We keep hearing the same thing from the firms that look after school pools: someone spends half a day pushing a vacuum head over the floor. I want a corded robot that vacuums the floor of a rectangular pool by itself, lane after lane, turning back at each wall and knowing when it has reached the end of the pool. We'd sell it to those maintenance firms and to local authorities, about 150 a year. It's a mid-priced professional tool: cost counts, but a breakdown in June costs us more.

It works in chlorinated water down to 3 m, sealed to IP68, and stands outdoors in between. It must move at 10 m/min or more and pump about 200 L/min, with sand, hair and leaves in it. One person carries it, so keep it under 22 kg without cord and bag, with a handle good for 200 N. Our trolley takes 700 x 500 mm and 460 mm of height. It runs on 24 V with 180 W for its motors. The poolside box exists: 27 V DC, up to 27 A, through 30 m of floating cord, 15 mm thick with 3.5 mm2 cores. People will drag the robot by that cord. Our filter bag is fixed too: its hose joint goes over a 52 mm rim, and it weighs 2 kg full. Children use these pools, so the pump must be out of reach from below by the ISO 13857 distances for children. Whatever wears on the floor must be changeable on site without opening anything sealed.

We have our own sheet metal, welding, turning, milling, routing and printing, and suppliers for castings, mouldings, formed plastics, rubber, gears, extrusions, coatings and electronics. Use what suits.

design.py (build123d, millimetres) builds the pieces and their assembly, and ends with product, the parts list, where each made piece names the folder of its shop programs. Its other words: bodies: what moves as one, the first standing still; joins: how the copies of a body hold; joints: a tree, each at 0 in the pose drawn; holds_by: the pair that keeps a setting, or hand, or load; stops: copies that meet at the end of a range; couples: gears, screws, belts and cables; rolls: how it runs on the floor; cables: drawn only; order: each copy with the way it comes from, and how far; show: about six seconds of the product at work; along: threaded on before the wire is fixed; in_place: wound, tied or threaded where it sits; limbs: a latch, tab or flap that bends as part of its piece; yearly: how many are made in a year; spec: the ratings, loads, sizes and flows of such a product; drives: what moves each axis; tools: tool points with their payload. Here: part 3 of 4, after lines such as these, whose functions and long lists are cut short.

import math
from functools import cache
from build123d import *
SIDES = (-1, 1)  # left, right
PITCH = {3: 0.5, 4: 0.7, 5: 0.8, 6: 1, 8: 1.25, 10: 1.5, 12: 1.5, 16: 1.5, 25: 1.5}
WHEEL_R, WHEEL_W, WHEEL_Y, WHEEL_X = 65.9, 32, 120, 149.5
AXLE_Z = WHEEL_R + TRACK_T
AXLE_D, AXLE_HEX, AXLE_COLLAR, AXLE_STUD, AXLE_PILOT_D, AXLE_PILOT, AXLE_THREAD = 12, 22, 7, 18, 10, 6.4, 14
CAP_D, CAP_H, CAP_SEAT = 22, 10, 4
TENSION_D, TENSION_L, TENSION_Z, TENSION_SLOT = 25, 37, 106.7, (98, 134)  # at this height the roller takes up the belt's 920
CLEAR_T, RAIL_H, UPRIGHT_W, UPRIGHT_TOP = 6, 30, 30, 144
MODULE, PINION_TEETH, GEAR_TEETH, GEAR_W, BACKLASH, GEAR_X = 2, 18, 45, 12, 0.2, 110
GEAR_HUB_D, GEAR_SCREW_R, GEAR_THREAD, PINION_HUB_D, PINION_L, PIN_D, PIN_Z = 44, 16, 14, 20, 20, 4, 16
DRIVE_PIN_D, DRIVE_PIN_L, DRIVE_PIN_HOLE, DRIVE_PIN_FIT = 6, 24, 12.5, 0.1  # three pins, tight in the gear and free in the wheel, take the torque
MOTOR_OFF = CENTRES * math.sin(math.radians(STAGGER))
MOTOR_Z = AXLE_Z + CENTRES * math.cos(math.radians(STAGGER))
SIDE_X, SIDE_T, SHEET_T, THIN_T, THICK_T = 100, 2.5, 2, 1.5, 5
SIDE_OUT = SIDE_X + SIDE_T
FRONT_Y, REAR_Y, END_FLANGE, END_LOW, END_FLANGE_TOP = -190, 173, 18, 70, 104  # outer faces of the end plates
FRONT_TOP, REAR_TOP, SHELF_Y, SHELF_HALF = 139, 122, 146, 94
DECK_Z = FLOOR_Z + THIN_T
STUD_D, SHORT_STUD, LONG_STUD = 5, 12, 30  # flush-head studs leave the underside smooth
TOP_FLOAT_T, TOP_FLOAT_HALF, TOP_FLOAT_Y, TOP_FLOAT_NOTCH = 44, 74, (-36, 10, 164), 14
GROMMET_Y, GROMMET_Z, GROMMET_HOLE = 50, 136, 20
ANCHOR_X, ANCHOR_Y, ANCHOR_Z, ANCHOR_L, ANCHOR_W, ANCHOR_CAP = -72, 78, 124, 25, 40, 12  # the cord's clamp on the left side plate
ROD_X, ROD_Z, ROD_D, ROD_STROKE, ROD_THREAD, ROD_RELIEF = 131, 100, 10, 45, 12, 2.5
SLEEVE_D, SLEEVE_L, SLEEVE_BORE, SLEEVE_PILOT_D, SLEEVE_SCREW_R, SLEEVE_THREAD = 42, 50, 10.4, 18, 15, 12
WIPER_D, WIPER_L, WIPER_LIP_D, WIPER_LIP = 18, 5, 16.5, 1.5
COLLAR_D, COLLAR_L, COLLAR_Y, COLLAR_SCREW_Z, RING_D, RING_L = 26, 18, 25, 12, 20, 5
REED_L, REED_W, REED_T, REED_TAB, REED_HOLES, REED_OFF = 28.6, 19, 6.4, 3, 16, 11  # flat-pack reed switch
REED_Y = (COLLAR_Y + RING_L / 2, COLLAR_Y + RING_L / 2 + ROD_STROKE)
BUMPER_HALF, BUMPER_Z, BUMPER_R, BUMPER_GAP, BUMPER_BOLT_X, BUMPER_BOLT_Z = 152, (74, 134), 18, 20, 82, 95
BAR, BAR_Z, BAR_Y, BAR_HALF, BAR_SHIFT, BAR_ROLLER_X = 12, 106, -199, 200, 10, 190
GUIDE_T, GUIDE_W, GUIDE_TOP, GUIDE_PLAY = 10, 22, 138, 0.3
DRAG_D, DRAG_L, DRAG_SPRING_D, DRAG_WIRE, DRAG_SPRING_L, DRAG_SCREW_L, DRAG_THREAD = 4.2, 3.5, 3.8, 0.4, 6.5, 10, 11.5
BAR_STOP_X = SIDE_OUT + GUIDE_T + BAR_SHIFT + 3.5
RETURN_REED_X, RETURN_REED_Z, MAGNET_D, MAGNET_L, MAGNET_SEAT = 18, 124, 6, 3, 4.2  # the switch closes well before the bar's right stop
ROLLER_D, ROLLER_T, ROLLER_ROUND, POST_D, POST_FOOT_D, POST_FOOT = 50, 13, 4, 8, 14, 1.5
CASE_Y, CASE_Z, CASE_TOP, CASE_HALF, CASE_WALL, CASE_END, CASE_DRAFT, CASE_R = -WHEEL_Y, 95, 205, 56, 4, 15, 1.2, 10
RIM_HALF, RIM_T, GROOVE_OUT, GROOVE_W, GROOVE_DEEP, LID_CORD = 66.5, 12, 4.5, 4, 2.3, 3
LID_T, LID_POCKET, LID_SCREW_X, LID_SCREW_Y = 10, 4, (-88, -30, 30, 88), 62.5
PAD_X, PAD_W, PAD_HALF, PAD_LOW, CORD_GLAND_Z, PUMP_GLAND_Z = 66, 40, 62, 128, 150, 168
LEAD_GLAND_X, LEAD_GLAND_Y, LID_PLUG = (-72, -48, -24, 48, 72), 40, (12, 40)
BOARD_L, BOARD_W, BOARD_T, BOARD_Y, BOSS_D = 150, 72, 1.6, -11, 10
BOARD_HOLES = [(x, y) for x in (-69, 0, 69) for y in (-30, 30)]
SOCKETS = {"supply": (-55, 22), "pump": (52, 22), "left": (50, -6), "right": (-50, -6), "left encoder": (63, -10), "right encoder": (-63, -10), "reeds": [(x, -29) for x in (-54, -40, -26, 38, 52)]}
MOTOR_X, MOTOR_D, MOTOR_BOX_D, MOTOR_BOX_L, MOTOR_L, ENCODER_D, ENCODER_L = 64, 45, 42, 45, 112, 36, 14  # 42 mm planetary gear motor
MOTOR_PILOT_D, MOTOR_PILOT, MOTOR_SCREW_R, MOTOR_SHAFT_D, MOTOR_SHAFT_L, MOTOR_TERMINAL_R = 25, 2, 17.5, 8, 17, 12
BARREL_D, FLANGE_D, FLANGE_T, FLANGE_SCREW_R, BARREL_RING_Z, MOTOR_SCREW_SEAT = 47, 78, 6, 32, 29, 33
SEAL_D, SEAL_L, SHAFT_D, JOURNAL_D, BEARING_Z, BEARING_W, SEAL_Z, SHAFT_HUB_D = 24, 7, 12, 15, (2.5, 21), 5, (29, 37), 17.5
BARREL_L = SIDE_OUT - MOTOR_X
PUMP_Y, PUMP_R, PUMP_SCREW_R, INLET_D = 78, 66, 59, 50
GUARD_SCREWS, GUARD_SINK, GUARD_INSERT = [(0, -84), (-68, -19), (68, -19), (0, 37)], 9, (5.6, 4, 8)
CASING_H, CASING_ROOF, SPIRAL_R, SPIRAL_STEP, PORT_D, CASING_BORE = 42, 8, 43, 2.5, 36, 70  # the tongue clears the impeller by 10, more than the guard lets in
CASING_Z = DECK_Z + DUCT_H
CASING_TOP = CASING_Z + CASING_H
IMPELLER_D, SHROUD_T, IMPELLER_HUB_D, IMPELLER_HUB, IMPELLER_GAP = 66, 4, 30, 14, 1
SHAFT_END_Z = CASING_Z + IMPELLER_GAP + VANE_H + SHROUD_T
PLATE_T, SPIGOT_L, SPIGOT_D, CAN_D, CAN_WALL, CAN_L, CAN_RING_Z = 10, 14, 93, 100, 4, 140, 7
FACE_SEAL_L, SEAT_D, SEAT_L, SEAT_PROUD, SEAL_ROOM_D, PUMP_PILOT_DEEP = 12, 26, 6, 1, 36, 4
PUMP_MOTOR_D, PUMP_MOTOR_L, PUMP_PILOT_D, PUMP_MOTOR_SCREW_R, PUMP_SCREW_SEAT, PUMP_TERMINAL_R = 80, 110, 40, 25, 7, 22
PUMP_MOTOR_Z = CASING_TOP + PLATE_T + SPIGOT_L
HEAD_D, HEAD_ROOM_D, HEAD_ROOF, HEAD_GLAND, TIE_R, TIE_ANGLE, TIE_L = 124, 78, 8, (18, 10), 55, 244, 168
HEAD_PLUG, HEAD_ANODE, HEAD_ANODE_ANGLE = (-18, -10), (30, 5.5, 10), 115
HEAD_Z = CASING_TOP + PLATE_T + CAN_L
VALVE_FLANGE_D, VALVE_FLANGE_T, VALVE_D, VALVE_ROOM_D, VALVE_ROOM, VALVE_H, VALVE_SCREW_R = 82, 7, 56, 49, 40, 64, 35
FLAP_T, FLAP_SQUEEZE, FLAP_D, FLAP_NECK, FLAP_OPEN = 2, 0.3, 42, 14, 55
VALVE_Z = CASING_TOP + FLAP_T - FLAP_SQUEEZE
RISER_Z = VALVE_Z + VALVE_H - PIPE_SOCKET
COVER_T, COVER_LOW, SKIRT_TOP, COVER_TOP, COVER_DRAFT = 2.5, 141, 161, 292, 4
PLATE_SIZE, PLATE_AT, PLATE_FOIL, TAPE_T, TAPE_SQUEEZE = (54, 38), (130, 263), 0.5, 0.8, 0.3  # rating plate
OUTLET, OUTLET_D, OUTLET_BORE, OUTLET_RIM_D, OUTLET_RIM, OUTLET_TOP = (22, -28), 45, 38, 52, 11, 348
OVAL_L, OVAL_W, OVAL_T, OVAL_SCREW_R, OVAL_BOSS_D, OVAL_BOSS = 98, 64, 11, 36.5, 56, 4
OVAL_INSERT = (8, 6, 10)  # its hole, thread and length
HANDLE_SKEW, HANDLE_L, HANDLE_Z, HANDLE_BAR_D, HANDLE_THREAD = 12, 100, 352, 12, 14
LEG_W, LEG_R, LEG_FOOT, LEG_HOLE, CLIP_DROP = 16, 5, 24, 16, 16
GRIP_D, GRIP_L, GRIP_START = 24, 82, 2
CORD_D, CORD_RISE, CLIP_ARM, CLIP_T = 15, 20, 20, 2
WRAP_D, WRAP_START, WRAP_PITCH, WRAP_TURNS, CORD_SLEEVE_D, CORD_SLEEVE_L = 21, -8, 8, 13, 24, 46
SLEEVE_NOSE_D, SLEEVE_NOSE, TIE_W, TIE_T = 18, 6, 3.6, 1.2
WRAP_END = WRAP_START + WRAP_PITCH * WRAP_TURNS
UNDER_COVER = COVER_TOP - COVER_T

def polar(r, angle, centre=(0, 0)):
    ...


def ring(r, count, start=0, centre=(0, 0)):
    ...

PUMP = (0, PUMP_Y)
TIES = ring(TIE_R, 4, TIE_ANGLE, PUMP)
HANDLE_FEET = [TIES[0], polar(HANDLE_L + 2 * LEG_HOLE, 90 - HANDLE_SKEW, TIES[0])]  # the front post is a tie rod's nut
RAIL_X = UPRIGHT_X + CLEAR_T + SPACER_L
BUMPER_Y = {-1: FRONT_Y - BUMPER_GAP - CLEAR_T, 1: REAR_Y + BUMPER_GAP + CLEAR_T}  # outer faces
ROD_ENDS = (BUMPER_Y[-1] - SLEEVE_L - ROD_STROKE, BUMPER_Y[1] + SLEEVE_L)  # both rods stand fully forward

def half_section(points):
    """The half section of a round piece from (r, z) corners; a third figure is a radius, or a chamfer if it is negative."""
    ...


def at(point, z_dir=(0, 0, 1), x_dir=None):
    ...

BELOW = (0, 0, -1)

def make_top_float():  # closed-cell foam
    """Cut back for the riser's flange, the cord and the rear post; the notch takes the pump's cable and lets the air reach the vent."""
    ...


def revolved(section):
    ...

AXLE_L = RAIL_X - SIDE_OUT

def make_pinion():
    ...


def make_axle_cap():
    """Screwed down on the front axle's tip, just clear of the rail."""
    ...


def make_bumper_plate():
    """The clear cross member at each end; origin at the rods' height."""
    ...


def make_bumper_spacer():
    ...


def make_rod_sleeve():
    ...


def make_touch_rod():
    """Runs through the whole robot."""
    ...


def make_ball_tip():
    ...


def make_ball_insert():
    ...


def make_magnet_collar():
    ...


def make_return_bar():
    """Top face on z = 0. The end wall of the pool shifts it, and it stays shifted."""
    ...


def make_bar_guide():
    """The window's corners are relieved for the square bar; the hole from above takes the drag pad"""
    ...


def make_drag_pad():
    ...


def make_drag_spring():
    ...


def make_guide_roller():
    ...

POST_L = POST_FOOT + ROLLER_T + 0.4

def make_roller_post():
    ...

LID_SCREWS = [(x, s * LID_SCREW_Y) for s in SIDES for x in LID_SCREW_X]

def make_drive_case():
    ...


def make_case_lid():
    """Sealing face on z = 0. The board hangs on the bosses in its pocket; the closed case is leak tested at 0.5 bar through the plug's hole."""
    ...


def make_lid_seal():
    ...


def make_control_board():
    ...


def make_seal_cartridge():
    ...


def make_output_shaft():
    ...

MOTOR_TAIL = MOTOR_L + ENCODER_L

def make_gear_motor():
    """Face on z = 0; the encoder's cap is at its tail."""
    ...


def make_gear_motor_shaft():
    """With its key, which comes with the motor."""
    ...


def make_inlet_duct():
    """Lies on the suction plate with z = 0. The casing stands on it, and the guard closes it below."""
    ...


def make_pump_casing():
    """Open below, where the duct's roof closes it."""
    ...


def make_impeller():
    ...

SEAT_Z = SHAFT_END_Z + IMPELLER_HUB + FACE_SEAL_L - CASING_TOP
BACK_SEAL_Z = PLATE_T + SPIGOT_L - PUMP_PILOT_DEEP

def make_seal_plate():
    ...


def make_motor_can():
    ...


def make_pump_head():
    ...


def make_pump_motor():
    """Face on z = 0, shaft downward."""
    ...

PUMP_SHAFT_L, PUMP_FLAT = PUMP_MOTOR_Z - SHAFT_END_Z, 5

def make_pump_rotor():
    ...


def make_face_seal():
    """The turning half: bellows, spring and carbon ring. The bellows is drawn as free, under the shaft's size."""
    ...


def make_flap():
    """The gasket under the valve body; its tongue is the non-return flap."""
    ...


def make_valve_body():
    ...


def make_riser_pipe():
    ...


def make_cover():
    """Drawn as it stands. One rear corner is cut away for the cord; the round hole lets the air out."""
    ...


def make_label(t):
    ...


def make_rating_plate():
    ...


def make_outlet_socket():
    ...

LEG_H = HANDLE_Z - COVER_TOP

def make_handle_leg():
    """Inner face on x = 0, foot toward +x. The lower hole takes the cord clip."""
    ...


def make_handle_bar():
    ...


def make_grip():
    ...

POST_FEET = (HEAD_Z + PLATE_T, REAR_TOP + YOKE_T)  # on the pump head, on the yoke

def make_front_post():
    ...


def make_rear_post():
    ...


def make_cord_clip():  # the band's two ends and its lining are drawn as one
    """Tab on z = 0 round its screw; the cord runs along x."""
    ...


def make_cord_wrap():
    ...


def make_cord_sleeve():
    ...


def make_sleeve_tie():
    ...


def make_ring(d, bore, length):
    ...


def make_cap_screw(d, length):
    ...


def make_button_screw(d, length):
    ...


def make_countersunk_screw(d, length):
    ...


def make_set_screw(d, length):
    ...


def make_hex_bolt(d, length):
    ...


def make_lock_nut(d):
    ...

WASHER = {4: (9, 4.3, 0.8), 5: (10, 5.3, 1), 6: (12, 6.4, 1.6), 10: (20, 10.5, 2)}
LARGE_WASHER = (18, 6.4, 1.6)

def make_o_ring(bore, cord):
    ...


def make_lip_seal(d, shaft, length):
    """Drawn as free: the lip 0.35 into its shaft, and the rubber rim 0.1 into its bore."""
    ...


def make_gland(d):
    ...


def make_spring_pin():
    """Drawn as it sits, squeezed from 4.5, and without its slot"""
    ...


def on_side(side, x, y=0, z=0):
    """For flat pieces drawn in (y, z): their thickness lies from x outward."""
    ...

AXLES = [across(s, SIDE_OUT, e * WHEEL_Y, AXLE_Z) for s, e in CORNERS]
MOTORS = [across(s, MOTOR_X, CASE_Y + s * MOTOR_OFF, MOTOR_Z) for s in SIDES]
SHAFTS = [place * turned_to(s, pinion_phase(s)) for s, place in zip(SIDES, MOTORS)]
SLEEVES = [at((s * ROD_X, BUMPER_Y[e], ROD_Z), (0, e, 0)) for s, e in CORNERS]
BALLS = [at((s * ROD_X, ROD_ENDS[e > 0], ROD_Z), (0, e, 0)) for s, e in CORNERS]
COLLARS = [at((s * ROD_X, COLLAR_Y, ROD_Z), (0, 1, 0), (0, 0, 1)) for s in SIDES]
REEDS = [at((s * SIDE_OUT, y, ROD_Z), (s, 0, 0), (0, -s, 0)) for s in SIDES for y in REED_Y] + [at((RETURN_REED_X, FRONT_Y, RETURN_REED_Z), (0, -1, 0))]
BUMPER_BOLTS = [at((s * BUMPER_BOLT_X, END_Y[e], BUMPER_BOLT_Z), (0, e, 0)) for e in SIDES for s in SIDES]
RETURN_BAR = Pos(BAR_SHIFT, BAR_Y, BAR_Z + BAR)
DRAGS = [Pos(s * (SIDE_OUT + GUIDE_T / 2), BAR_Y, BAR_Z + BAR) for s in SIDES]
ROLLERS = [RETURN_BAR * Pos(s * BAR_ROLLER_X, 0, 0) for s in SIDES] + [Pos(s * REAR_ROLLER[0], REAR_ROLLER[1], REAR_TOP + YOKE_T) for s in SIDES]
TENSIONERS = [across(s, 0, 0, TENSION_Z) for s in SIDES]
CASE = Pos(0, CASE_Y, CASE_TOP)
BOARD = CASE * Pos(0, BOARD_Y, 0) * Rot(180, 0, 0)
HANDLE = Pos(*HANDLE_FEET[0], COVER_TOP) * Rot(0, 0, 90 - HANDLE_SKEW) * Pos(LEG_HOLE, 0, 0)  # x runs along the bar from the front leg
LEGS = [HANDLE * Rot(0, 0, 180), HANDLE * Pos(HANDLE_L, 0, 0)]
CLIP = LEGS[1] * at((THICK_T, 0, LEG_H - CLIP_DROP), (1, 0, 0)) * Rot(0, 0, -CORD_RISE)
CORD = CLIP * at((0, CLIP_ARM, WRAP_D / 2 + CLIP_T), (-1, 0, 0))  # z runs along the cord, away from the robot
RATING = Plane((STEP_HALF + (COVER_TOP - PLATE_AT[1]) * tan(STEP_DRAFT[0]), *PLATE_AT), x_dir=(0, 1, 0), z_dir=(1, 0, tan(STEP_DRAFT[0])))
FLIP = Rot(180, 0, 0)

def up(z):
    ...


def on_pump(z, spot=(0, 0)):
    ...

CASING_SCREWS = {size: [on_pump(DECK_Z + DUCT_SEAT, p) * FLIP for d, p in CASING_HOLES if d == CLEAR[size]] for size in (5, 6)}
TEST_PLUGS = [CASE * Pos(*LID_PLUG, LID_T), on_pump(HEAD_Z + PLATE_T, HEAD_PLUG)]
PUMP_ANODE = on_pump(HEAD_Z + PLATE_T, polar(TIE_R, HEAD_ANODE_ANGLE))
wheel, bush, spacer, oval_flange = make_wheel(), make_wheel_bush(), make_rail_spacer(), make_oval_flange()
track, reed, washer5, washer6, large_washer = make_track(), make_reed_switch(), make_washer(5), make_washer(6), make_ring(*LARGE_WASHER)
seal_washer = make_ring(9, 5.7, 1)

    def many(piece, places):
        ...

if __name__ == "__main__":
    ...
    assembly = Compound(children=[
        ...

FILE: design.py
        *many(make_lock_nut(6), [p * up(RAIL_X + CLEAR_T + WASHER[6][2]) for p in TENSIONERS]),  # Tension nut
        *many(make_axle_cap(), [p * up(AXLE_L + AXLE_PILOT) for p in AXLES[::2]]),  # Axle cap
        *many(make_cap_screw(6, 16), [p * up(AXLE_L + AXLE_PILOT + CAP_SEAT) for p in AXLES[::2]]),  # Axle screw
        *many(large_washer, [p * up(AXLE_L + AXLE_PILOT) for p in AXLES[1::2]]),  # Rear axle washer
        *many(make_button_screw(6, 12), [p * up(AXLE_L + AXLE_PILOT + LARGE_WASHER[2]) for p in AXLES[1::2]]),  # Rear axle screw

        CASE * make_drive_case(),  # Drive case-1
        CASE * up(LID_CORD / 2 - GROOVE_DEEP) * make_lid_seal(),  # Lid seal-1
        CASE * make_case_lid(),  # Case lid-1
        *many(make_cap_screw(4, 20), [CASE * Pos(*p, LID_T) for p in LID_SCREWS]),  # Lid screw
        *many(seal_washer, TEST_PLUGS),  # Plug seal washer
        *many(make_cap_screw(5, 6), [p * up(1) for p in TEST_PLUGS]),  # Test plug
        BOARD * make_control_board(),  # Control board-1
        *many(make_cap_screw(3, 6), [BOARD * Pos(*p, BOARD_T) for p in BOARD_HOLES]),  # Board screw
        *many(make_gland(12), [CASE * Pos(x, LEAD_GLAND_Y, LID_T) for x in LEAD_GLAND_X]),  # Lead gland
        at((-PAD_X, CASE_Y + PAD_HALF, CORD_GLAND_Z), (0, 1, 0)) * make_gland(25),  # Cord gland-1
        *many(make_gland(16), [at((PAD_X, CASE_Y + PAD_HALF, PUMP_GLAND_Z), (0, 1, 0)), on_pump(HEAD_Z + PLATE_T, HEAD_GLAND)]),  # Pump gland
        *many(make_gear_motor(), MOTORS),  # Gear motor
        *many(make_gear_motor_shaft(), SHAFTS),  # Gear motor shaft
        *many(make_seal_cartridge(), MOTORS),  # Seal cartridge
        *many(make_o_ring(44, 2), [p * up(BARREL_RING_Z) for p in MOTORS]),  # Cartridge O-ring
        *many(make_ring(7.2, 4.1, 1), [p * Pos(*q, MOTOR_SCREW_SEAT) for p in MOTORS for q in ring(MOTOR_SCREW_R, 4)]),  # Motor seal washer
        *many(make_cap_screw(4, 40), [p * Pos(*q, MOTOR_SCREW_SEAT + 1) for p in MOTORS for q in ring(MOTOR_SCREW_R, 4)]),  # Motor screw
        *many(make_countersunk_screw(5, 16), [p * Pos(*q, BARREL_L + FLANGE_T) for p in MOTORS for q in ring(FLANGE_SCREW_R, 4, 45)]),  # Cartridge screw
        *many(make_ring(SEAL_D, 18.1, BEARING_W), [p * up(z) for p in MOTORS for z in BEARING_Z]),  # Bearing outer ring
        *many(make_ring(17.9, JOURNAL_D, BEARING_W), [p * up(z) for p in SHAFTS for z in BEARING_Z]),  # Bearing inner ring
        *many(make_lip_seal(SEAL_D, SHAFT_D, SEAL_L), [p * up(z) for p in MOTORS for z in SEAL_Z] + [on_pump(CASING_TOP + BACK_SEAL_Z) * FLIP]),  # Shaft seal
        *many(make_output_shaft(), SHAFTS),  # Output shaft
        *many(make_pinion(), [p * up(GEAR_X - MOTOR_X) for p in SHAFTS]),  # Pinion
        *many(make_spring_pin(), [p * at((-PINION_HUB_D / 2, 0, GEAR_X - MOTOR_X + PIN_Z), (1, 0, 0)) for p in SHAFTS]),  # Pinion pin

        on_pump(DECK_Z) * make_inlet_duct(),  # Inlet duct-1
        on_pump(CASING_Z) * make_pump_casing(),  # Pump casing-1
        on_pump(CASING_TOP) * make_seal_plate(),  # Seal plate-1
        *many(washer6, CASING_SCREWS[6]),  # Pump washer
        *many(make_cap_screw(6, 60), [p * up(WASHER[6][2]) for p in CASING_SCREWS[6]]),  # Pump screw
        on_pump(PUMP_MOTOR_Z) * make_pump_motor(),  # Pump motor-1
        on_pump(PUMP_MOTOR_Z) * make_pump_rotor(),  # Pump rotor-1
        *many(seal_washer, [on_pump(CASING_TOP - CASING_ROOF + PUMP_SCREW_SEAT, p) * FLIP for p in ring(PUMP_MOTOR_SCREW_R, 4, 45)]),  # Pump seal washer
        *many(make_cap_screw(5, 35), [on_pump(CASING_TOP - CASING_ROOF + PUMP_SCREW_SEAT - 1, p) * FLIP for p in ring(PUMP_MOTOR_SCREW_R, 4, 45)]),  # Pump motor screw
        on_pump(CASING_TOP + SEAT_Z) * make_ring(SEAT_D + 0.6, SEAT_D - 4, SEAT_L),  # Seat cup-1
        on_pump(CASING_TOP + SEAT_Z) * make_ring(SEAT_D - 4, 13, SEAT_L),  # Face seal seat-1
        on_pump(SHAFT_END_Z + IMPELLER_HUB) * make_face_seal(),  # Face seal-1
        on_pump(SHAFT_END_Z) * make_impeller(),  # Impeller-1
        on_pump(SHAFT_END_Z) * at((PUMP_FLAT + 10, 0, IMPELLER_HUB / 2), (1, 0, 0)) * make_set_screw(5, 10),  # Impeller set screw-1
        on_pump(SHAFT_END_Z - SHROUD_T) * FLIP * make_button_screw(5, 12),  # Impeller screw-1
        on_pump(CASING_TOP + PLATE_T) * make_motor_can(),  # Motor can-1
        *many(make_o_ring(88, 3), [on_pump(CASING_TOP + PLATE_T + CAN_RING_Z), on_pump(HEAD_Z - CAN_RING_Z)]),  # Can O-ring
        on_pump(HEAD_Z) * make_pump_head(),  # Pump head-1
        *many(revolved(half_section([(0, -TIE_L), (3, -TIE_L, -0.6), (3, 0), (0, 0)])), [Pos(*p, CASING_TOP + 1 + TIE_L) for p in TIES]),  # Tie rod
        *many(make_lock_nut(6), [Pos(*p, HEAD_Z + PLATE_T) for p in TIES[1:]]),  # Tie nut
        PUMP_ANODE * make_ring(*HEAD_ANODE),  # Pump anode-1
        PUMP_ANODE * up(HEAD_ANODE[2]) * make_button_screw(5, 20),  # Pump anode screw-1
        Pos(*OUTLET, CASING_TOP) * make_flap(),  # Flap-1
        Pos(*OUTLET, VALVE_Z) * make_valve_body(),  # Valve body-1
        *many(washer5, CASING_SCREWS[5]),  # Valve washer
        *many(make_cap_screw(5, 70), [p * up(WASHER[5][2]) for p in CASING_SCREWS[5]]),  # Valve screw
        *many(make_lock_nut(5), [Pos(*p, VALVE_Z + VALVE_FLANGE_T) for p in ring(VALVE_SCREW_R, 2, 0, OUTLET)]),  # Valve nut
        Pos(*OUTLET, RISER_Z) * make_riser_pipe(),  # Riser pipe-1
        *many(oval_flange, [Pos(*OUTLET, UNDER_COVER) * FLIP, Pos(*OUTLET, COVER_TOP)]),  # Oval flange
        *many(make_ring(*OVAL_INSERT), [Pos(*p, UNDER_COVER) * FLIP for p in ring(OVAL_SCREW_R, 2, 0, OUTLET)]),  # Flange insert
        Pos(*OUTLET, COVER_TOP) * make_outlet_socket(),  # Outlet socket-1
        *many(washer6, [Pos(*p, COVER_TOP + OVAL_T) for p in ring(OVAL_SCREW_R, 2, 0, OUTLET)]),  # Outlet washer
        *many(make_hex_bolt(6, 25), [Pos(*p, COVER_TOP + OVAL_T + WASHER[6][2]) for p in ring(OVAL_SCREW_R, 2, 0, OUTLET)]),  # Outlet bolt

        *many(make_bumper_plate(), [at((0, BUMPER_Y[-1] + CLEAR_T, ROD_Z), (0, -1, 0)), at((0, BUMPER_Y[1], ROD_Z), (0, -1, 0))]),  # Bumper plate
        *many(make_bumper_spacer(), BUMPER_BOLTS),  # Bumper spacer
        *many(make_hex_bolt(6, 40), [p * up(-SHEET_T) * FLIP for p in BUMPER_BOLTS]),  # Bumper bolt
        *many(large_washer, [p * up(BUMPER_GAP + CLEAR_T) for p in BUMPER_BOLTS]),  # Bumper washer
        *many(make_lock_nut(6), [p * up(BUMPER_GAP + CLEAR_T + WASHER[6][2]) for p in BUMPER_BOLTS]),  # Bumper nut
        *many(make_rod_sleeve(), SLEEVES),  # Rod sleeve
        *many(make_button_screw(4, 16), [p * Pos(*q, -CLEAR_T) * FLIP for p in SLEEVES for q in ring(SLEEVE_SCREW_R, 2, 90)]),  # Sleeve screw
        *many(make_lip_seal(WIPER_D, ROD_D, WIPER_L), [p * up(SLEEVE_L - WIPER_LIP - WIPER_L) for p in SLEEVES]),  # Rod wiper
        *many(make_touch_rod(), [at((s * ROD_X, ROD_ENDS[0], ROD_Z), (0, 1, 0)) for s in SIDES]),  # Touch rod
        *many(make_ball_tip(), BALLS),  # Ball tip
        *many(make_ball_insert(), BALLS),  # Ball insert
        *many(make_magnet_collar(), COLLARS),  # Magnet collar
        *many(make_ring(RING_D, 11, RING_L), COLLARS),  # Ring magnet
        *many(make_set_screw(4, 8), [p * at((ROD_D / 2 + 8, 0, COLLAR_SCREW_Z), (1, 0, 0)) for p in COLLARS]),  # Collar set screw
        *many(reed, REEDS),  # Reed switch
        *many(make_cap_screw(3, 10), [p * Pos(e * REED_HOLES / 2, REED_OFF, REED_TAB) for p in REEDS for e in SIDES]),  # Reed screw
        *many(make_lock_nut(3), [p * Pos(e * REED_HOLES / 2, REED_OFF, -t) * FLIP for p, t in zip(REEDS, [SIDE_T] * 4 + [SHEET_T]) for e in SIDES]),  # Reed nut
        *many(make_bar_guide(), [on_side(s, SIDE_OUT, BAR_Y, END_LOW)(GUIDE_T) for s in SIDES]),  # Bar guide
        RETURN_BAR * make_return_bar(),  # Return bar-1
        RETURN_BAR * up(-MAGNET_SEAT) * make_ring(MAGNET_D, 0, MAGNET_L),  # Bar magnet-1
        *many(make_cap_screw(4, 8), [RETURN_BAR * Pos(s * BAR_STOP_X, 0, 0) for s in SIDES]),  # Stop screw
        *many(make_drag_pad(), DRAGS),  # Drag pad
        *many(make_drag_spring(), [p * up(DRAG_L) for p in DRAGS]),  # Drag spring
        *many(make_set_screw(5, DRAG_SCREW_L), [p * up(DRAG_L + DRAG_SPRING_L + DRAG_SCREW_L) for p in DRAGS]),  # Drag screw
        *many(make_roller_post(), ROLLERS),  # Roller post
        *many(make_guide_roller(), [p * up(POST_FOOT) for p in ROLLERS]),  # Guide roller
        *many(washer5, [p * up(POST_L) for p in ROLLERS]),  # Roller washer
        *many(make_button_screw(5, 22), [p * up(POST_L + WASHER[5][2]) for p in ROLLERS]),  # Roller screw

        Pos(*HANDLE_FEET[0], POST_FEET[0]) * make_front_post(),  # Front post-1
        Pos(*HANDLE_FEET[1], POST_FEET[1]) * make_rear_post(),  # Rear post-1
        at((*HANDLE_FEET[1], REAR_TOP - SHEET_T), BELOW) * make_cap_screw(6, 16),  # Post screw-1
        Pos(0, 0, 0) * make_cover(),  # Cover-1
        up(UNDER_COVER - TOP_FLOAT_T) * make_top_float(),  # Top float-1
        Location(RATING) * up(-TAPE_SQUEEZE) * make_label(TAPE_T),  # Plate tape-1
        Location(RATING) * up(TAPE_T - TAPE_SQUEEZE) * make_rating_plate(),  # Rating plate-1
        *many(make_handle_leg(), LEGS),  # Handle leg
        HANDLE * at((0, 0, LEG_H), (1, 0, 0)) * make_handle_bar(),  # Handle bar-1

        HANDLE * at((GRIP_START, 0, LEG_H), (1, 0, 0)) * make_grip(),  # Grip-1
        *many(make_countersunk_screw(5, 16), [p * at((THICK_T, 0, LEG_H), (1, 0, 0)) for p in LEGS]),  # Handle bar screw
        *many(make_cap_screw(6, 16), [p * Pos(LEG_HOLE, 0, THICK_T) for p in LEGS]),  # Handle screw
        CLIP * make_cord_clip(),  # Cord clip-1
        CLIP * up(CLIP_T) * make_button_screw(5, 16),  # Clip screw-1
        CLIP * up(-THICK_T) * FLIP * make_lock_nut(5),  # Clip nut-1
        CORD * up(WRAP_START) * make_cord_wrap(),  # Cord wrap-1
        CORD * up(WRAP_END - WRAP_PITCH) * make_cord_sleeve(),  # Cord sleeve-1
        CORD * up(WRAP_END - WRAP_PITCH + CORD_SLEEVE_L - SLEEVE_NOSE + 1) * make_sleeve_tie(),  # Sleeve tie-1
    ])


def each(name, *numbers):
    """The copies of a piece with these numbers; a range stands for all of its numbers."""
    return [f"{name}-{n}" for group in numbers for n in (group if isinstance(group, range) else [group])]


def first(name, count):
    return each(name, range(1, count + 1))


def share(name, count, k):
    """The k-th lot of so many copies."""
    return each(name, range(k * count + 1, (k + 1) * count + 1))


def thread(d, start, end, male=False):
    return {"male": male, "d": d, "pitch": PITCH[d], "from": list(start), "to": list(end)}


def made(name, material, finish, *threads, **more):
    return {name: {"folder": name.lower().replace(" ", "_"), "material": material, "finish": finish, **({"threads": list(threads)} if threads else {}), **more}}


def bought(name, what, material=None, finish=None, grams=None, *threads):
    facts = {"material": material, "finish": finish, "grams": grams, "threads": list(threads)}
    return {name: {"bought": what, **{k: v for k, v in facts.items() if v}}}


def stainless(table):
    """Fasteners in A4 stainless. What goes into tapped metal, or into an insert, has a nylon patch; so have the touch rods' ends."""
    return {name: {"bought": what, "material": "stainless steel 316", "finish": "stainless steel"} for what, names in table.items() for name in names}


def put(copies, way=None, travel=30):
    return {"put": [copies] if isinstance(copies, str) else copies, **({"from": [round(v, 4) for v in way], "travel": travel} if way else {})}


def stretched(ring_name):
    return {**put(ring_name), "in_place": "opened"}  # an endless O-ring, stretched over into its groove


def group(name, steps, way, travel):
    return [{"group": name, "steps": steps}, put("@" + name, way, travel)]


def hinge(name, point, axis, on="frame"):
    return {"name": name, "type": "hinge", "on": on, "moves": name, "at": list(point), "axis": list(axis)}


def cable(d, finish, *points):
    return {"d": d, "finish": finish, "through": [["frame", [round(v, 1) for v in p], [round(v, 3) for v in way]] for p, way in points]}


STEEL, ACETAL, ALUMINIUM, EPDM = "stainless steel 316", "acetal (POM)", "aluminium 6061-T6", "rubber EPDM"
BRIGHT, WHITE, BLACK, GREY, ANODISED = "stainless steel", "#f0f0ee plastic", "#1c1d22 plastic", "#7b808a plastic", "#3a3c40 anodised aluminium"
GEAR_MOTOR = "planetary gear motor 42 mm, brushed, suppressed, 24 V 25 W, 84:1, 72 rpm, 1.8 N m, keyed shaft, Hall encoder"
PUMP_MOTOR = "DC motor 80 mm, brushed, suppressed, 24 V 130 W, 3200 rpm, 0.4 N m, stainless shaft"
FACE_SEAL = "mechanical face seal 12 mm, carbon on ceramic, EPDM bellows"
SEAL_M5 = "bonded seal washer M5, stainless and EPDM"
LARGE_M6 = "large washer ISO 7093 M6, stainless"
NAMES = ("left", "right")
X, Y, Z = (1, 0, 0), (0, 1, 0), (0, 0, 1)
AHEAD = (0, -1, 0)
HANDLE_WAY = (*polar(1, 90 - HANDLE_SKEW), 0)
CORD_WAY = tuple(CORD.z_axis.direction)
LID_TOP, GLAND_ROW = CASE_TOP + LID_T, CASE_Y + LEAD_GLAND_Y
CORES = ((-1, "black rubber"), (1, "red rubber"))
CORD_END, PUMP_CABLE_END = (-PAD_X, CASE_Y + PAD_HALF - 12, CORD_GLAND_Z), (HEAD_GLAND[0], PUMP_Y + HEAD_GLAND[1], HEAD_Z + 1)
REAR_LOOP, FRONT_LOOP, LOOP_Z = (CASE_Y + 34, CASE_Y + 4), (CASE_Y - 12, CASE_Y - 38), (157, 162)


def back(way):
    return [-v for v in way]


def socket(spot, out=10):
    """The plug in a socket of the board, which hangs face down."""
    return (spot[0], CASE_Y + BOARD_Y + spot[1], CASE_TOP - BOARD_T - out)


def end_frame_steps(k):
    """A clear plate with its sleeves, on its spacers."""
    out, ends = (0, SIDES[k], 0), (k + 1, k + 3)
    return [put(share("Bumper spacer", 2, k), out),
            *group(f"bumper {k + 1}", [put(f"Bumper plate-{k + 1}"), put(each("Rod sleeve", *ends), out), put(each("Rod wiper", *ends), out),
                                       put(share("Sleeve screw", 2, k) + share("Sleeve screw", 2, k + 2), back(out))], out, 40),
            put(share("Bumper washer", 2, k), out), put(share("Bumper nut", 2, k), out)]


def side_steps(k):
    """A side plate gets its studs, axles, stand-offs and switches on the bench, and goes onto the case's pilot."""
    out, inward = (SIDES[k], 0, 0), (-SIDES[k], 0, 0)
    outside = [("Stub axle", 2), ("Grommet", 1), ("Rail spacer", 2), ("Reed switch", 2), ("Reed screw", 4)]
    inside = [("Axle washer", 2), ("Axle nut", 2), ("Rail nut", 2), ("Reed nut", 4)]
    steps = [put(f"{NAMES[k].title()} side plate-1"), put(share("Hood stud", 3, k), inward), *[put(share(*lot, k), out) for lot in outside], *[put(share(*lot, k), inward) for lot in inside]]
    return group(f"{NAMES[k]} side", steps, out, 40)


def drive_steps(k):
    """Gear motor, cartridge and pinion go together on the bench, and slide into the case from the side."""
    n, out = k + 1, (SIDES[k], 0, 0)
    bearing = lambda m: [f"Bearing outer ring-{m}", f"Bearing inner ring-{m}"]
    steps = [put(f"Seal cartridge-{n}"), *group(f"shaft {n}", [put(f"Output shaft-{n}"), put(bearing(2 * n - 1), back(out)), put(bearing(2 * n), out, 60)], back(out), 80),
             *[put(seal, out, 45) for seal in share("Shaft seal", 2, k)], stretched(f"Cartridge O-ring-{n}"), put([f"Gear motor-{n}", f"Gear motor shaft-{n}"], back(out)),
             put(share("Motor seal washer", 4, k), out), put(share("Motor screw", 4, k), out, 50), put(f"Pinion-{n}", out), put(f"Pinion pin-{n}", SHAFTS[k].x_axis.direction)]
    return [*group(f"drive {n}", steps, out, 185), put(share("Cartridge screw", 4, k), out)]


def wheel_steps(k):
    n, out, front, rear = k + 1, (SIDES[k], 0, 0), 2 * k + 1, 2 * k + 2
    return [*group(f"gear {n}", [put(f"Wheel gear-{n}"), put(share("Drive pin", 3, k), out)], out, 100), put(f"Gear hood-{n}", out, 100), put(share("Hood nut", 3, k), out),
            *group(f"front wheel {n}", [put(f"Wheel-{front}"), put(f"Wheel bush-{front}", out)], out, 70), put(share("Gear washer", 3, k), out), put(share("Gear screw", 3, k), out, 45),
            put(f"Wheel spacer-{n}", out, 100),
            *group(f"rear wheel {n}", [put(f"Wheel-{rear}"), put(f"Wheel bush-{rear}", out), put(f"Wheel bush-{n + 4}", back(out))], out, 70)]


def rail_steps(k):
    n, out = k + 1, (SIDES[k], 0, 0)
    upright = [put(f"Inner upright-{n}"), put(f"Tension bolt-{n}", back(out), 75), put(f"Tension journal-{n}", out, 70), put(f"Tension roller-{n}", out, 70)]
    return [*group(f"tensioner {n}", upright, out, 80), put(share("Rail spacer", 2, k + 2), out, 70),
            {**put(f"Track-{n}"), "in_place": "wound"},  # the endless track is pulled over the wheels from the side, with the roller raised
            put(f"Track rail-{n}", out), put(share("Rail washer", 2, k), out), put(share("Rail screw", 2, k), out), put(f"Tension washer-{n}", out), put(f"Tension nut-{n}", out),
            *[put(f"{name}-{n}", out) for name in ("Axle cap", "Axle screw", "Rear axle washer", "Rear axle screw")]]


def both(name, count, inward=False, travel=30):
    """The left copies from the left and the right ones from the right, or each from inside."""
    return [put(share(name, count, k), (-s if inward else s, 0, 0), travel) for k, s in enumerate(SIDES)]


def reed_lead(side, k, gland_x, plug):
    """From a rod's reed switch up to the grommet, under the float and over the lid into its gland."""
    away, z, x = SIDES[k], GROMMET_Z + 5 * (k - 0.5), SIDE_OUT + REED_T / 2
    end = REED_Y[k] + away * REED_L / 2
    return cable(3.5, "black rubber", ((side * x, end, ROD_Z), (0, away, 0)), ((side * (x + 3), end + away * 16, ROD_Z + 17), Z), ((side * (x + 13), end - away * 8, z), (0, -away, 0)),
                 ((side * SIDE_OUT, GROMMET_Y + away * 2, z), (-side, 0, 0)), ((side * 87, 32, z), AHEAD), ((side * 87, -20, z), AHEAD), ((side * 88, -42 + 6 * k, z + 25), Z),
                 ((gland_x, -44, LID_TOP + 18), Z), ((gland_x, -62, LID_TOP + 40), AHEAD), *into_case(gland_x, plug))


def service_loop(side, ys, z, lane):
    """Across the case above the motors and back: over 150 of slack, so that the lid is turned over beside the case to plug in, or to reach the fuse."""
    wider = lane * math.copysign(1, ys[1] - ys[0])
    there, home = ys[0] - wider, ys[1] + wider
    return [((side * 46, there, z), (-side, 0, 0)), ((-side * 24, there, z), (-side, 0, 0)), ((-side * (24 + abs(home - there) / 2), sum(ys) / 2, z), (0, home - there, 0)),
            ((-side * 24, home, z), (side, 0, 0)), ((side * 30, home, z), (side, 0, 0))]


def motor_leads(k):
    """Two cores and the encoder's lead, from the motor's tail at the far end of the case to the sockets above it."""
    side, plug, leads = SIDES[k], Vector(socket(SOCKETS[NAMES[k]])), []
    for e, finish, end in [(e, finish, plug + (0, 2 * e, 0)) for e, finish in CORES] + [(0, "grey rubber", socket(SOCKETS[f"{NAMES[k]} encoder"]))]:
        tail, y = side * (MOTOR_X - MOTOR_TAIL - 4), CASE_Y + side * MOTOR_OFF + e * MOTOR_TERMINAL_R
        leads.append(cable(2.5, finish, ((tail, y, MOTOR_Z), (-side, 0, 0)), ((tail - side * 10, y, MOTOR_Z + 10), Z), *service_loop(-side, FRONT_LOOP[::side], LOOP_Z[k], 3 * e), (end, Z)))
    return leads


def into_case(gland_x, plug):
    end = socket(plug)
    return [((gland_x, GLAND_ROW, LID_TOP + 22), BELOW), ((gland_x, GLAND_ROW, CASE_TOP - 14), BELOW), ((gland_x if abs(gland_x) > PAD_X else end[0], CASE_Y, CASE_TOP - 38), AHEAD), (end, Z)]


def on_cord(length):
    return (tuple((CORD * up(length)).position), CORD_WAY)


PUMP_MOTOR_STEPS = [
    put("Seal plate-1"), put(["Seat cup-1", "Face seal seat-1"], BELOW), put("Shaft seal-5", Z), put(["Pump motor-1", "Pump rotor-1"], Z, 60), put(first("Pump seal washer", 4), BELOW),
    put(first("Pump motor screw", 4), BELOW, 45), put("Face seal-1", BELOW, 40), put("Impeller-1", BELOW), put("Impeller screw-1", BELOW, 40), put("Impeller set screw-1", X, 40),
    stretched("Can O-ring-1"), put("Motor can-1", Z, 150), put(first("Tie rod", 4), Z), *group("head", [put("Pump head-1"), stretched("Can O-ring-2"), put("Pump gland-2", Z)], Z, 50),
    put(first("Tie nut", 3), Z), put("Front post-1", Z), put("Plug seal washer-2", Z), put("Test plug-2", Z), put("Pump anode-1", Z), put("Pump anode screw-1", Z)]

product = {
    "name": "Tracked pool cleaning robot, underwater, corded",
    "yearly": 150,
    "pieces": {
        **made("Suction plate", STEEL, BRIGHT), **made("Inlet guard", "PVC", GREY), **made("Clamp bar", STEEL, BRIGHT), **made("Suction strip", EPDM, "black rubber"),
        **made("Left side plate", STEEL, BRIGHT), **made("Right side plate", STEEL, BRIGHT), **made("Front plate", STEEL, BRIGHT), **made("Rear plate", STEEL, BRIGHT),
        **made("Roller yoke", ALUMINIUM, "anodised aluminium"), **made("Float", "foam", "white foam"), **made("Top float", "foam", "white foam"),
        **made("Stub axle", STEEL, BRIGHT), **made("Wheel", "HDPE", BLACK), **made("Wheel bush", ACETAL, BLACK), **made("Wheel spacer", ACETAL, BLACK),
        **made("Wheel gear", ACETAL, BLACK), **made("Pinion", STEEL, BRIGHT), **made("Gear hood", "PA12", BLACK), **made("Tension journal", ALUMINIUM, ANODISED),
        **made("Track rail", "PC", "clear"), **made("Inner upright", "PC", "clear"), **made("Rail spacer", STEEL, BRIGHT), **made("Tension roller", ACETAL, WHITE), **made("Axle cap", ALUMINIUM, "#1c1d22 anodised aluminium"),
        **made("Drive case", "aluminium A356", "dark grey paint"), **made("Case lid", ALUMINIUM, ANODISED), **made("Control board", "FR4", "green"),
        **made("Seal cartridge", ALUMINIUM, ANODISED), **made("Output shaft", STEEL, BRIGHT),
        **made("Inlet duct", "PP", GREY), **made("Pump casing", "PP", GREY), **made("Cord clamp", "PVC", GREY), **made("Cord clamp cap", "PVC", GREY),
        **made("Seal plate", ALUMINIUM, ANODISED, *[thread(6, (*p, 0), (*p, PLATE_T)) for p in ring(PUMP_SCREW_R, 4) + ring(TIE_R, 4, TIE_ANGLE)]), **made("Motor can", ALUMINIUM, ANODISED), **made("Pump head", ALUMINIUM, ANODISED),
        **made("Impeller", ACETAL, WHITE), **made("Flap", EPDM, "black rubber"), **made("Valve body", "PVC", GREY), **made("Riser pipe", "PVC", GREY),
        **made("Oval flange", "PVC", GREY), **made("Outlet socket", "PVC", "#2e3140 plastic"),
        **made("Bumper plate", "PC", "clear"), **made("Bumper spacer", STEEL, BRIGHT), **made("Rod sleeve", ACETAL, WHITE), **made("Touch rod", STEEL, BRIGHT),
        **made("Ball tip", "rubber", "#8a6d12 plastic"), **made("Magnet collar", "PVC", GREY),
        **made("Return bar", ALUMINIUM, "anodised aluminium"), **made("Bar guide", ACETAL, WHITE), **made("Drag pad", ACETAL, WHITE), **made("Drag spring", "stainless steel 304", BRIGHT),
        **made("Roller post", STEEL, BRIGHT), **made("Guide roller", ACETAL, WHITE),
        **made("Cover", "ASA", "#9fd3e6 plastic"), **made("Rating plate", STEEL, BRIGHT), **made("Front post", STEEL, BRIGHT), **made("Rear post", STEEL, BRIGHT),
        **made("Handle leg", STEEL, BRIGHT), **made("Handle bar", STEEL, BRIGHT), **made("Grip", "PVC", BLACK),
        **bought("Track", "endless timing belt T10 x 920, 32 wide, polyether urethane on aramid cords, with full-length notched K6 guide and 3 mm grey backing", "TPU", "#8d95a3 rubber", 240),
        **bought("Chassis anode", "zinc bar anode 136 x 16 x 5", "zinc", "#9b9a92 zinc", 75), **bought("Pump anode", "zinc disc anode 30 x 10", "zinc", "#9b9a92 zinc", 48),
        **bought("Gear motor", GEAR_MOTOR, "steel", "zinc steel", 575, *[thread(4, (*p, 0), (*p, -8)) for p in ring(MOTOR_SCREW_R, 4)]),
        **bought("Gear motor shaft", GEAR_MOTOR, "steel", "steel", 20),
        **bought("Pump motor", PUMP_MOTOR, "steel", "black paint", 1500, *[thread(5, (*p, 0), (*p, 10)) for p in ring(PUMP_MOTOR_SCREW_R, 4, 45)]),
        **bought("Pump rotor", PUMP_MOTOR, STEEL, BRIGHT, 700, thread(5, (0, 0, -PUMP_SHAFT_L), (0, 0, 10 - PUMP_SHAFT_L))),
        **bought("Face seal", FACE_SEAL, EPDM, "black rubber", 9), **bought("Face seal seat", FACE_SEAL, "ceramic", WHITE, 6), **bought("Seat cup", FACE_SEAL, EPDM, "black rubber", 1),
        **bought("Bearing outer ring", "BEARING 6802"), **bought("Bearing inner ring", "BEARING 6802"),
        **bought("Shaft seal", "radial shaft lip seal 12 x 24 x 7 with dust lip, FKM, stainless spring", "rubber FKM", "black rubber", 4),
        **bought("Rod wiper", "rod wiper seal 10 x 18 x 5, EPDM", EPDM, "black rubber", 1),
        **bought("Cartridge O-ring", "ORING 44x2", EPDM), **bought("Can O-ring", "ORING 88x3", EPDM),
        **bought("Lid seal", "O-ring 175 x 3, EPDM", EPDM, "black rubber", 5),
        **bought("Motor seal washer", "bonded seal washer M4, stainless and EPDM", STEEL, BRIGHT, 0.2), **bought("Pump seal washer", SEAL_M5, STEEL, BRIGHT, 0.3), **bought("Plug seal washer", SEAL_M5, STEEL, BRIGHT, 0.3),
        **bought("Lead gland", "GLAND M12"), **bought("Pump gland", "GLAND M16"),
        **bought("Cord gland", "cable gland M25 x 1.5, IP68, for 15 mm cable", "PA6", BLACK, 20, thread(25, (0, 0, 0), (0, 0, -8), True)),
        **bought("Plate tape", "double-sided acrylic foam tape 0.8 mm", "foam", "grey foam", 1),
        **bought("Grommet", "rubber grommet for a 20 mm hole", EPDM, "black rubber", 2),
        **bought("Reed switch", "flat-pack reed switch sensor, 15 to 20 AT, potted IP68, with two-core lead, 24 V 0.5 A", "PBT-GF30", BLACK, 6),
        **bought("Ring magnet", "ring magnet 20 x 11 x 5, plastic-bonded neodymium, magnetised along its axis, coated", "neodymium", BLACK, 6), **bought("Bar magnet", "MAGNET 6x3"),
        **bought("Ball insert", "knurled blind moulding insert M8 x 20, stainless", STEEL, BRIGHT, 12, thread(8, (0, 0, 0), (0, 0, ROD_THREAD + 3))),
        **bought("Flange insert", "knurled insert M6 x 10 for an 8 mm hole, stainless", STEEL, BRIGHT, 2, thread(6, (0, 0, 0), (0, 0, OVAL_INSERT[2]))),
        **bought("Guard insert", "knurled insert M4 x 8 for a 5.6 mm hole, stainless", STEEL, BRIGHT, 1, thread(4, (0, 0, 0), (0, 0, GUARD_INSERT[2]))),
        **bought("Float washer", "penny washer 5.3 x 25 x 1.2, stainless", STEEL, BRIGHT, 4.5),
        **bought("Bumper washer", LARGE_M6, STEEL, BRIGHT, 3), **bought("Tension washer", LARGE_M6, STEEL, BRIGHT, 3), **bought("Rear axle washer", LARGE_M6, STEEL, BRIGHT, 3),
        **bought("Tension bolt", "coach bolt DIN 603 M6 x 60, A4", STEEL, BRIGHT, 16, thread(6, (0, 0, -42), (0, 0, -60), True)),
        **bought("Pinion pin", "slotted spring pin ISO 8752 4 x 20, stainless", "stainless spring steel 301", BRIGHT, 1.3),
        **stainless({f"STUD M5x{SHORT_STUD}": ["Foot stud", "Hood stud"], f"STUD M5x{LONG_STUD}": ["Duct stud"]}),  # the hardened stainless grade that clinches into 316
        **bought("Cord clip", "P-clip 21 mm, stainless, lined", STEEL, BRIGHT, 8),
        **bought("Cord wrap", "heavy spiral hose guard, 15 inside and 21 outside, black polyethylene", "HDPE", BLACK, 9), **bought("Cord sleeve", "cable bend relief sleeve 15 mm", EPDM, "#9aa0a4 rubber", 11),
        **bought("Sleeve tie", "cable tie 3.6 mm", "PA6", WHITE, 0.5),
        **stainless({
            "ISO4017 M4x14": ["Strip screw"], "ISO7380 M4x14": ["Anode screw"], "ISO7380 M4x16": ["Sleeve screw"], "ISO7380 M5x12": ["Rear screw", "Impeller screw"],
            "ISO7380 M5x16": ["Yoke screw", "Clip screw"], "ISO7380 M5x20": ["Pump anode screw"], "ISO7380 M5x22": ["Front screw", "Roller screw"], "ISO7380 M5x35": ["Float screw"],
            "ISO7380 M5x50": ["Cord clamp screw"], "ISO7380 M6x12": ["Rear axle screw"], "ISO4762 M3x6": ["Board screw"], "ISO4762 M3x10": ["Reed screw"], "ISO4762 M4x8": ["Stop screw"],
            "ISO4762 M4x20": ["Lid screw"], "ISO4762 M4x30": ["Gear screw"], "ISO4762 M4x40": ["Motor screw"], "ISO4762 M5x6": ["Test plug"], "ISO4762 M5x35": ["Pump motor screw"], "ISO4762 M5x70": ["Valve screw"],
            "ISO4762 M6x16": ["Axle screw", "Post screw", "Handle screw", "Rail screw"], "ISO4762 M6x60": ["Pump screw"],
            "ISO10642 M4x12": ["Guard screw"], "ISO10642 M5x16": ["Cartridge screw", "Handle bar screw"], "ISO4017 M6x25": ["Outlet bolt"], "ISO4017 M6x40": ["Bumper bolt"],
            "ISO4026 M4x8": ["Collar set screw"], "ISO4026 M5x10": ["Impeller set screw", "Drag screw"], f"ROD M6x{TIE_L}": ["Tie rod"], f"ISO2338 {DRIVE_PIN_D}x{DRIVE_PIN_L}": ["Drive pin"],
            "ISO10511 M3": ["Reed nut"], "ISO10511 M4": ["Strip nut", "Anode nut"],
            "ISO7040 M5": ["Foot nut", "Duct nut", "Hood nut", "Cord clamp nut", "Clip nut", "End nut", "Yoke nut", "Float nut", "Valve nut"],
            "ISO7040 M6": ["Rail nut", "Tension nut", "Tie nut", "Bumper nut"], "ISO7040 M10": ["Axle nut"],
            "ISO7089 M4": ["Gear washer"], "ISO7089 M5": ["Roller washer", "Duct washer", "Valve washer"], "ISO7089 M6": ["Rail washer", "Outlet washer", "Pump washer"], "ISO7089 M10": ["Axle washer"]}),
    },
    "bodies": {
        "frame": ["Suction plate-1"],
        **{f"{side} drive wheel": [f"Wheel-{2 * k + 1}", f"Wheel bush-{2 * k + 1}", f"Wheel gear-{k + 1}", *share("Gear washer", 3, k), *share("Gear screw", 3, k), *share("Drive pin", 3, k)] for k, side in enumerate(NAMES)},
        **{f"{side} rear wheel": [f"Wheel-{2 * k + 2}", *each("Wheel bush", 2 * k + 2, k + 5), f"Wheel spacer-{k + 1}"] for k, side in enumerate(NAMES)},
        **{f"{side} pinion": [f"{name}-{k + 1}" for name in ("Pinion", "Pinion pin", "Output shaft", "Gear motor shaft")] + share("Bearing inner ring", 2, k) for k, side in enumerate(NAMES)},
        **{f"{side} tension roller": [f"Tension roller-{k + 1}"] for k, side in enumerate(NAMES)},
        **{f"{side} touch rod": [f"{name}-{k + 1}" for name in ("Touch rod", "Magnet collar", "Ring magnet", "Collar set screw")] + share("Ball tip", 2, k) + share("Ball insert", 2, k) for k, side in enumerate(NAMES)},
        "return bar": ["Return bar-1", "Bar magnet-1", *first("Stop screw", 2), *first("Roller post", 2), *first("Roller washer", 2), *first("Roller screw", 2)],
        **{f"guide roller {n}": [f"Guide roller-{n}"] for n in range(1, 5)},
        "impeller": ["Impeller-1", "Pump rotor-1", "Face seal-1", "Impeller set screw-1", "Impeller screw-1"],
    },
    "joins": [
        *[[f"Wheel bush-{b}", f"Wheel-{w}", "press"] for b, w in ((1, 1), (2, 2), (3, 3), (4, 4), (5, 2), (6, 4))],
        *[[f"Pinion pin-{n}", f"{seat}-{n}", "press"] for n in (1, 2) for seat in ("Pinion", "Output shaft")],
        *[[f"Bearing {which} ring-{n}", f"{seat}-{(n + 1) // 2}", "press"] for n in range(1, 5) for which, seat in (("outer", "Seal cartridge"), ("inner", "Output shaft"))],
        *[[pin, f"Wheel gear-{k + 1}", "press"] for k in (0, 1) for pin in share("Drive pin", 3, k)],
        *[[stud, "Suction plate-1", "press"] for stud in first("Foot stud", 6) + first("Duct stud", 4)],
        *[[stud, f"{side.title()} side plate-1", "press"] for k, side in enumerate(NAMES) for stud in share("Hood stud", 3, k)],
        *[[f"Ring magnet-{n}", f"Magnet collar-{n}", "glue"] for n in (1, 2)], ["Shaft seal-5", "Seal plate-1", "press"],
        *[[f"Shaft seal-{n}", f"Seal cartridge-{(n + 1) // 2}", "press"] for n in range(1, 5)],
        *[[f"Rod wiper-{n}", f"Rod sleeve-{n}", "press"] for n in range(1, 5)],  # tight in its groove, behind the lip
        *[[f"Ball tip-{n}", f"Ball insert-{n}", "overmould"] for n in range(1, 5)],
        *[[insert, "Oval flange-1", "press"] for insert in first("Flange insert", 2)], *[[insert, "Inlet duct-1", "press"] for insert in first("Guard insert", 4)],  # knurled, and melted in
        ["Seat cup-1", "Seal plate-1", "press"], ["Face seal-1", "Pump rotor-1", "press"],
        ["Riser pipe-1", "Valve body-1", "glue"], ["Riser pipe-1", "Oval flange-1", "glue"], ["Outlet socket-1", "Oval flange-2", "glue"],  # solvent cement
        ["Cord clip-1", "Cord wrap-1", "clamp"], ["Cord sleeve-1", "Cord wrap-1", "press"],  # these only guide the cord, and the cord clamp takes its pull; the sleeve is stretched on
        ["Sleeve tie-1", "Cord sleeve-1", "tie"],
        ["Bar magnet-1", "Return bar-1", "glue"], ["Grip-1", "Handle bar-1", "glue"], ["Rating plate-1", "Plate tape-1", "glue"], ["Plate tape-1", "Cover-1", "glue"], ["Top float-1", "Cover-1", "glue"],
    ],
    "joints": [
        *[hinge(f"{side} {which} wheel", (s * (WHEEL_X + WHEEL_W / 2), e * WHEEL_Y, AXLE_Z), X) for s, side in zip(SIDES, NAMES) for e, which in zip(SIDES, ("drive", "rear"))],
        *[hinge(f"{side} pinion", (s * GEAR_X, CASE_Y + s * MOTOR_OFF, MOTOR_Z), X) for s, side in zip(SIDES, NAMES)],
        *[hinge(f"{side} tension roller", (s * (WHEEL_X + WHEEL_W / 2), 0, TENSION_Z), X) for s, side in zip(SIDES, NAMES)],
        hinge("impeller", (*PUMP, SHAFT_END_Z), BELOW),
        # Each rod is held by both of its wipers, and the bar by both of its pads; one of each is named
        *[{"name": f"{side} touch rod", "type": "slide", "on": "frame", "moves": f"{side} touch rod", "at": [SIDES[k] * ROD_X, 0, ROD_Z], "axis": list(Y), "range": [0, ROD_STROKE],
           "holds_by": [f"Rod wiper-{2 * k + 1}", f"Touch rod-{k + 1}"]} for k, side in enumerate(NAMES)],
        {"name": "return bar", "type": "slide", "on": "frame", "moves": "return bar", "at": [0, BAR_Y, BAR_Z + BAR / 2], "axis": list(X), "range": [-2 * BAR_SHIFT, 0], "holds_by": ["Drag pad-1", "Return bar-1"]},
        *[hinge(f"guide roller {k + 1}", (place * up(POST_FOOT)).position, Z, "return bar" if k < 2 else "frame") for k, place in enumerate(ROLLERS)],
    ],
    "stops": [
        *[{"joint": f"{side} touch rod", "at": stroke, "between": [f"Ball tip-{2 * k + n}", f"Rod sleeve-{2 * k + n}"]} for k, side in enumerate(NAMES) for n, stroke in ((2, 0), (1, ROD_STROKE))],
        {"joint": "return bar", "at": 0, "between": ["Stop screw-1", "Bar guide-1"]}, {"joint": "return bar", "at": -2 * BAR_SHIFT, "between": ["Stop screw-2", "Bar guide-2"]},
    ],
    "couples": [
        *[{"follows": f"{side} pinion", "drive": f"{side} drive wheel", "ratio": -GEAR_TEETH / PINION_TEETH, "between": [f"Pinion-{k + 1}", f"Wheel gear-{k + 1}"]} for k, side in enumerate(NAMES)],
        *[{"follows": f"{side} rear wheel", "drive": f"{side} drive wheel", "between": [f"Wheel-{2 * k + 2}", f"Wheel-{2 * k + 1}"], "belt": f"Track-{k + 1}"} for k, side in enumerate(NAMES)],
        # The track isn't crossed: the roller runs on its back, and so turns the other way
        *[{"follows": f"{side} tension roller", "drive": f"{side} drive wheel", "between": [f"Tension roller-{k + 1}", f"Wheel-{2 * k + 1}"], "belt": f"Track-{k + 1}", "crossed": True} for k, side in enumerate(NAMES)],
    ],
    "limbs": [{"name": "flap", "of": "Flap-1", "box": [[-FLAP_D / 2 - 1, -FLAP_D / 2, -1], [FLAP_D / 2 + 1, FLAP_D / 2 + 1, FLAP_T + 1]], "at": [OUTLET[0], OUTLET[1] - FLAP_D / 2, CASING_TOP + FLAP_T], "axis": list(X), "range": [0, FLAP_OPEN]}],
    # It runs on its tracks, and steers by their speeds; the wheels never touch the floor
    "rolls": {"along": list(AHEAD), "wheels": [[f"{side} {which} wheel", f"Wheel-{2 * k + n}"] for k, side in enumerate(NAMES) for n, which in ((1, "drive"), (2, "rear"))]},
    "drives": [
        *[{"joint": f"{side} drive wheel", "by": [f"Gear motor-{k + 1}", f"Gear motor shaft-{k + 1}"], "rated": 4, "peak": 8, "speed": 172} for k, side in enumerate(NAMES)],
        {"joint": "impeller", "by": ["Pump motor-1", "Pump rotor-1"], "rated": 0.39, "peak": 1, "speed": 19200},
    ],
    "tools": [{"on": "Outlet socket-1", "at": [*OUTLET, OUTLET_TOP], "payload_kg": 2}],  # the filter bag with its dirt
    # One rail. The poolside power box (earth-leakage breaker, switch and timer, each of which stops the robot) gives 27 V DC and up to 27 A: enough for all peaks at once, 25.4 A, and to open the fuse.
    # The floating cord's 60 m of 3.5 mm2, 0.31 ohm, drop 3.2 V at the running 10.5 A, which leaves 24 V at J1 and its 15 A fuse. The box then draws 330 W, and the motors give 180 W.
    # 5 V, 40 mA, from a regulator on the board, for the controller, the encoders and the reed switches.
    # Pump motor, 7.5 A and cut off at 19 A: MOSFET Q1 with freewheel diode and shunt, plug J2, pump cable. Gear motors, 1.5 A each and limited to 3.2 A: bridges U2 and U3, plugs J3 and J4.
    # Their encoders: plugs J11 and J12, each by its own lead. The controller keeps the two counts equal along a lane, and stops when a motor stalls.
    # Reed switches of the left rod, the return bar and the right rod: filtered inputs on plugs J5 to J9, each by its own lead.
    # At a wall both tracks drive on until both rods are in, which squares the robot; it reverses then, or 4 s after the first rod.
    "cables": [
        # The cord is 30 m long and ends at the power box; only its first length is drawn
        cable(CORD_D, "#858a94 rubber", (CORD_END, Y), ((-PAD_X, CASE_Y + PAD_HALF + 34, CORD_GLAND_Z), Y), *[((ANCHOR_X, ANCHOR_Y + e * ANCHOR_L / 2, ANCHOR_Z), Y) for e in SIDES], ((-62, 141, 176), Z),
              ((-PAD_X, 138, 275), (0.05, 0, 1)), ((-48, 155, 325), (0.6, 0.35, 0.72)), on_cord(-8), on_cord(WRAP_END + CORD_SLEEVE_L),
              ((271, 85, 441), (1, -0.35, 0.02)), ((388, 30, 384), (0.55, -0.35, -0.76)), ((440, -20, 205), (0.08, -0.15, -1)), ((462, -75, 45), (0.25, -0.6, -0.75)), ((502, -204, CORD_D / 2), AHEAD), ((470, -370, CORD_D / 2), (-0.4, -0.9, 0))),
        *[cable(4, finish, (Vector(CORD_END) - (2.5 * e, 0, 0), AHEAD), *service_loop(-1, REAR_LOOP, LOOP_Z[0], -2.1 * e), (Vector(socket(SOCKETS["supply"], 14)) + (2.5 * e, 0, 0), Z)) for e, finish in CORES],
        *[cable(3, finish, ((PAD_X + 1.6 * e, CORD_END[1], PUMP_GLAND_Z), AHEAD), *service_loop(1, REAR_LOOP, LOOP_Z[1], -1.6 * e), (Vector(socket(SOCKETS["pump"], 14)) + (2.5 * e, 0, 0), Z)) for e, finish in CORES],
        cable(8, "black rubber", ((PAD_X, CORD_END[1], PUMP_GLAND_Z), Y), ((PAD_X, CASE_Y + PAD_HALF + 26, PUMP_GLAND_Z), Y), ((60, 10, PUMP_GLAND_Z), Y),
              ((60, 50, PUMP_GLAND_Z + 2), (0, 0.98, 0.2)), ((68, PUMP_CABLE_END[1], HEAD_Z), Z), ((68, PUMP_CABLE_END[1], HEAD_Z + 35), Z), ((43, PUMP_CABLE_END[1], HEAD_Z + 60), (-1, 0, 0)),
              ((*PUMP_CABLE_END[:2], HEAD_Z + 35), BELOW), (PUMP_CABLE_END, BELOW)),
        *[cable(3, finish, (Vector(PUMP_CABLE_END) + (1.6 * e, 0, 0), BELOW), ((e * PUMP_TERMINAL_R, PUMP_Y, PUMP_MOTOR_Z + PUMP_MOTOR_L + 5), AHEAD if e > 0 else (-1, 0, 0))) for e, finish in CORES],
        *motor_leads(0), *motor_leads(1),
        *[reed_lead(s, k, LEAD_GLAND_X[n], SOCKETS["reeds"][n]) for s, k, n in ((-1, 0, 0), (-1, 1, 1), (1, 1, 3), (1, 0, 4))],
        cable(3.5, "black rubber", ((RETURN_REED_X - REED_L / 2, FRONT_Y - REED_T / 2, RETURN_REED_Z), (-1, 0, 0)), ((LEAD_GLAND_X[2], FRONT_Y - 3, FRONT_TOP + 4), Z), ((LEAD_GLAND_X[2], FRONT_Y, CASE_TOP + 5), Z),
              ((LEAD_GLAND_X[2], -160, LID_TOP + 18), (0, 1, 0.2)), ((LEAD_GLAND_X[2], GLAND_ROW - 15, LID_TOP + 36), Y), *into_case(LEAD_GLAND_X[2], SOCKETS["reeds"][2])),
    ],
    # Cord and leads are threaded through their sleeve, clamp, grommets and glands, given their plugs and connected before the lid and the pump head go on; cables have no steps
    "order": [
        put("Suction plate-1"), put(first("Foot stud", 6) + first("Duct stud", 4), BELOW, 40),
        *both("Suction strip", 1), *both("Clamp bar", 1), *both("Strip screw", 3), *both("Strip nut", 3, True),
        *group("pump", [put("Inlet duct-1"), put(first("Guard insert", 4), BELOW), put("Pump casing-1", Z), put("Flap-1", Z), put("Valve body-1", Z),
                        put(first("Valve washer", 2), BELOW), put(first("Valve screw", 2), BELOW, 90), put(first("Valve nut", 2), Z),
                        *group("pump motor", PUMP_MOTOR_STEPS, Z, 60), put(first("Pump washer", 4), BELOW), put(first("Pump screw", 4), BELOW, 80)], Z, 40),
        put(first("Duct washer", 4), Z), put(first("Duct nut", 4), Z), put("Inlet guard-1", BELOW), put(first("Guard screw", 4), BELOW),
        *group("drive frame", [put("Drive case-1"), put("Cord gland-1", Y), put("Pump gland-1", Y), *side_steps(0), *drive_steps(0), *side_steps(1), *drive_steps(1), put("Lid seal-1", Z),
                               *group("lid", [put("Case lid-1"), put(first("Lead gland", 5), Z), put("Control board-1", BELOW), put(first("Board screw", 6), BELOW)], Z, 40),
                               put(first("Lid screw", 8), Z), put("Plug seal washer-1", Z), put("Test plug-1", Z)], Z, 300),
        put(first("Foot nut", 6), Z), put("Cord clamp-1", Z, 70), put("Cord clamp cap-1", Y, 50), put(first("Cord clamp nut", 2), AHEAD, 60), put(first("Cord clamp screw", 2), back(X), 60),
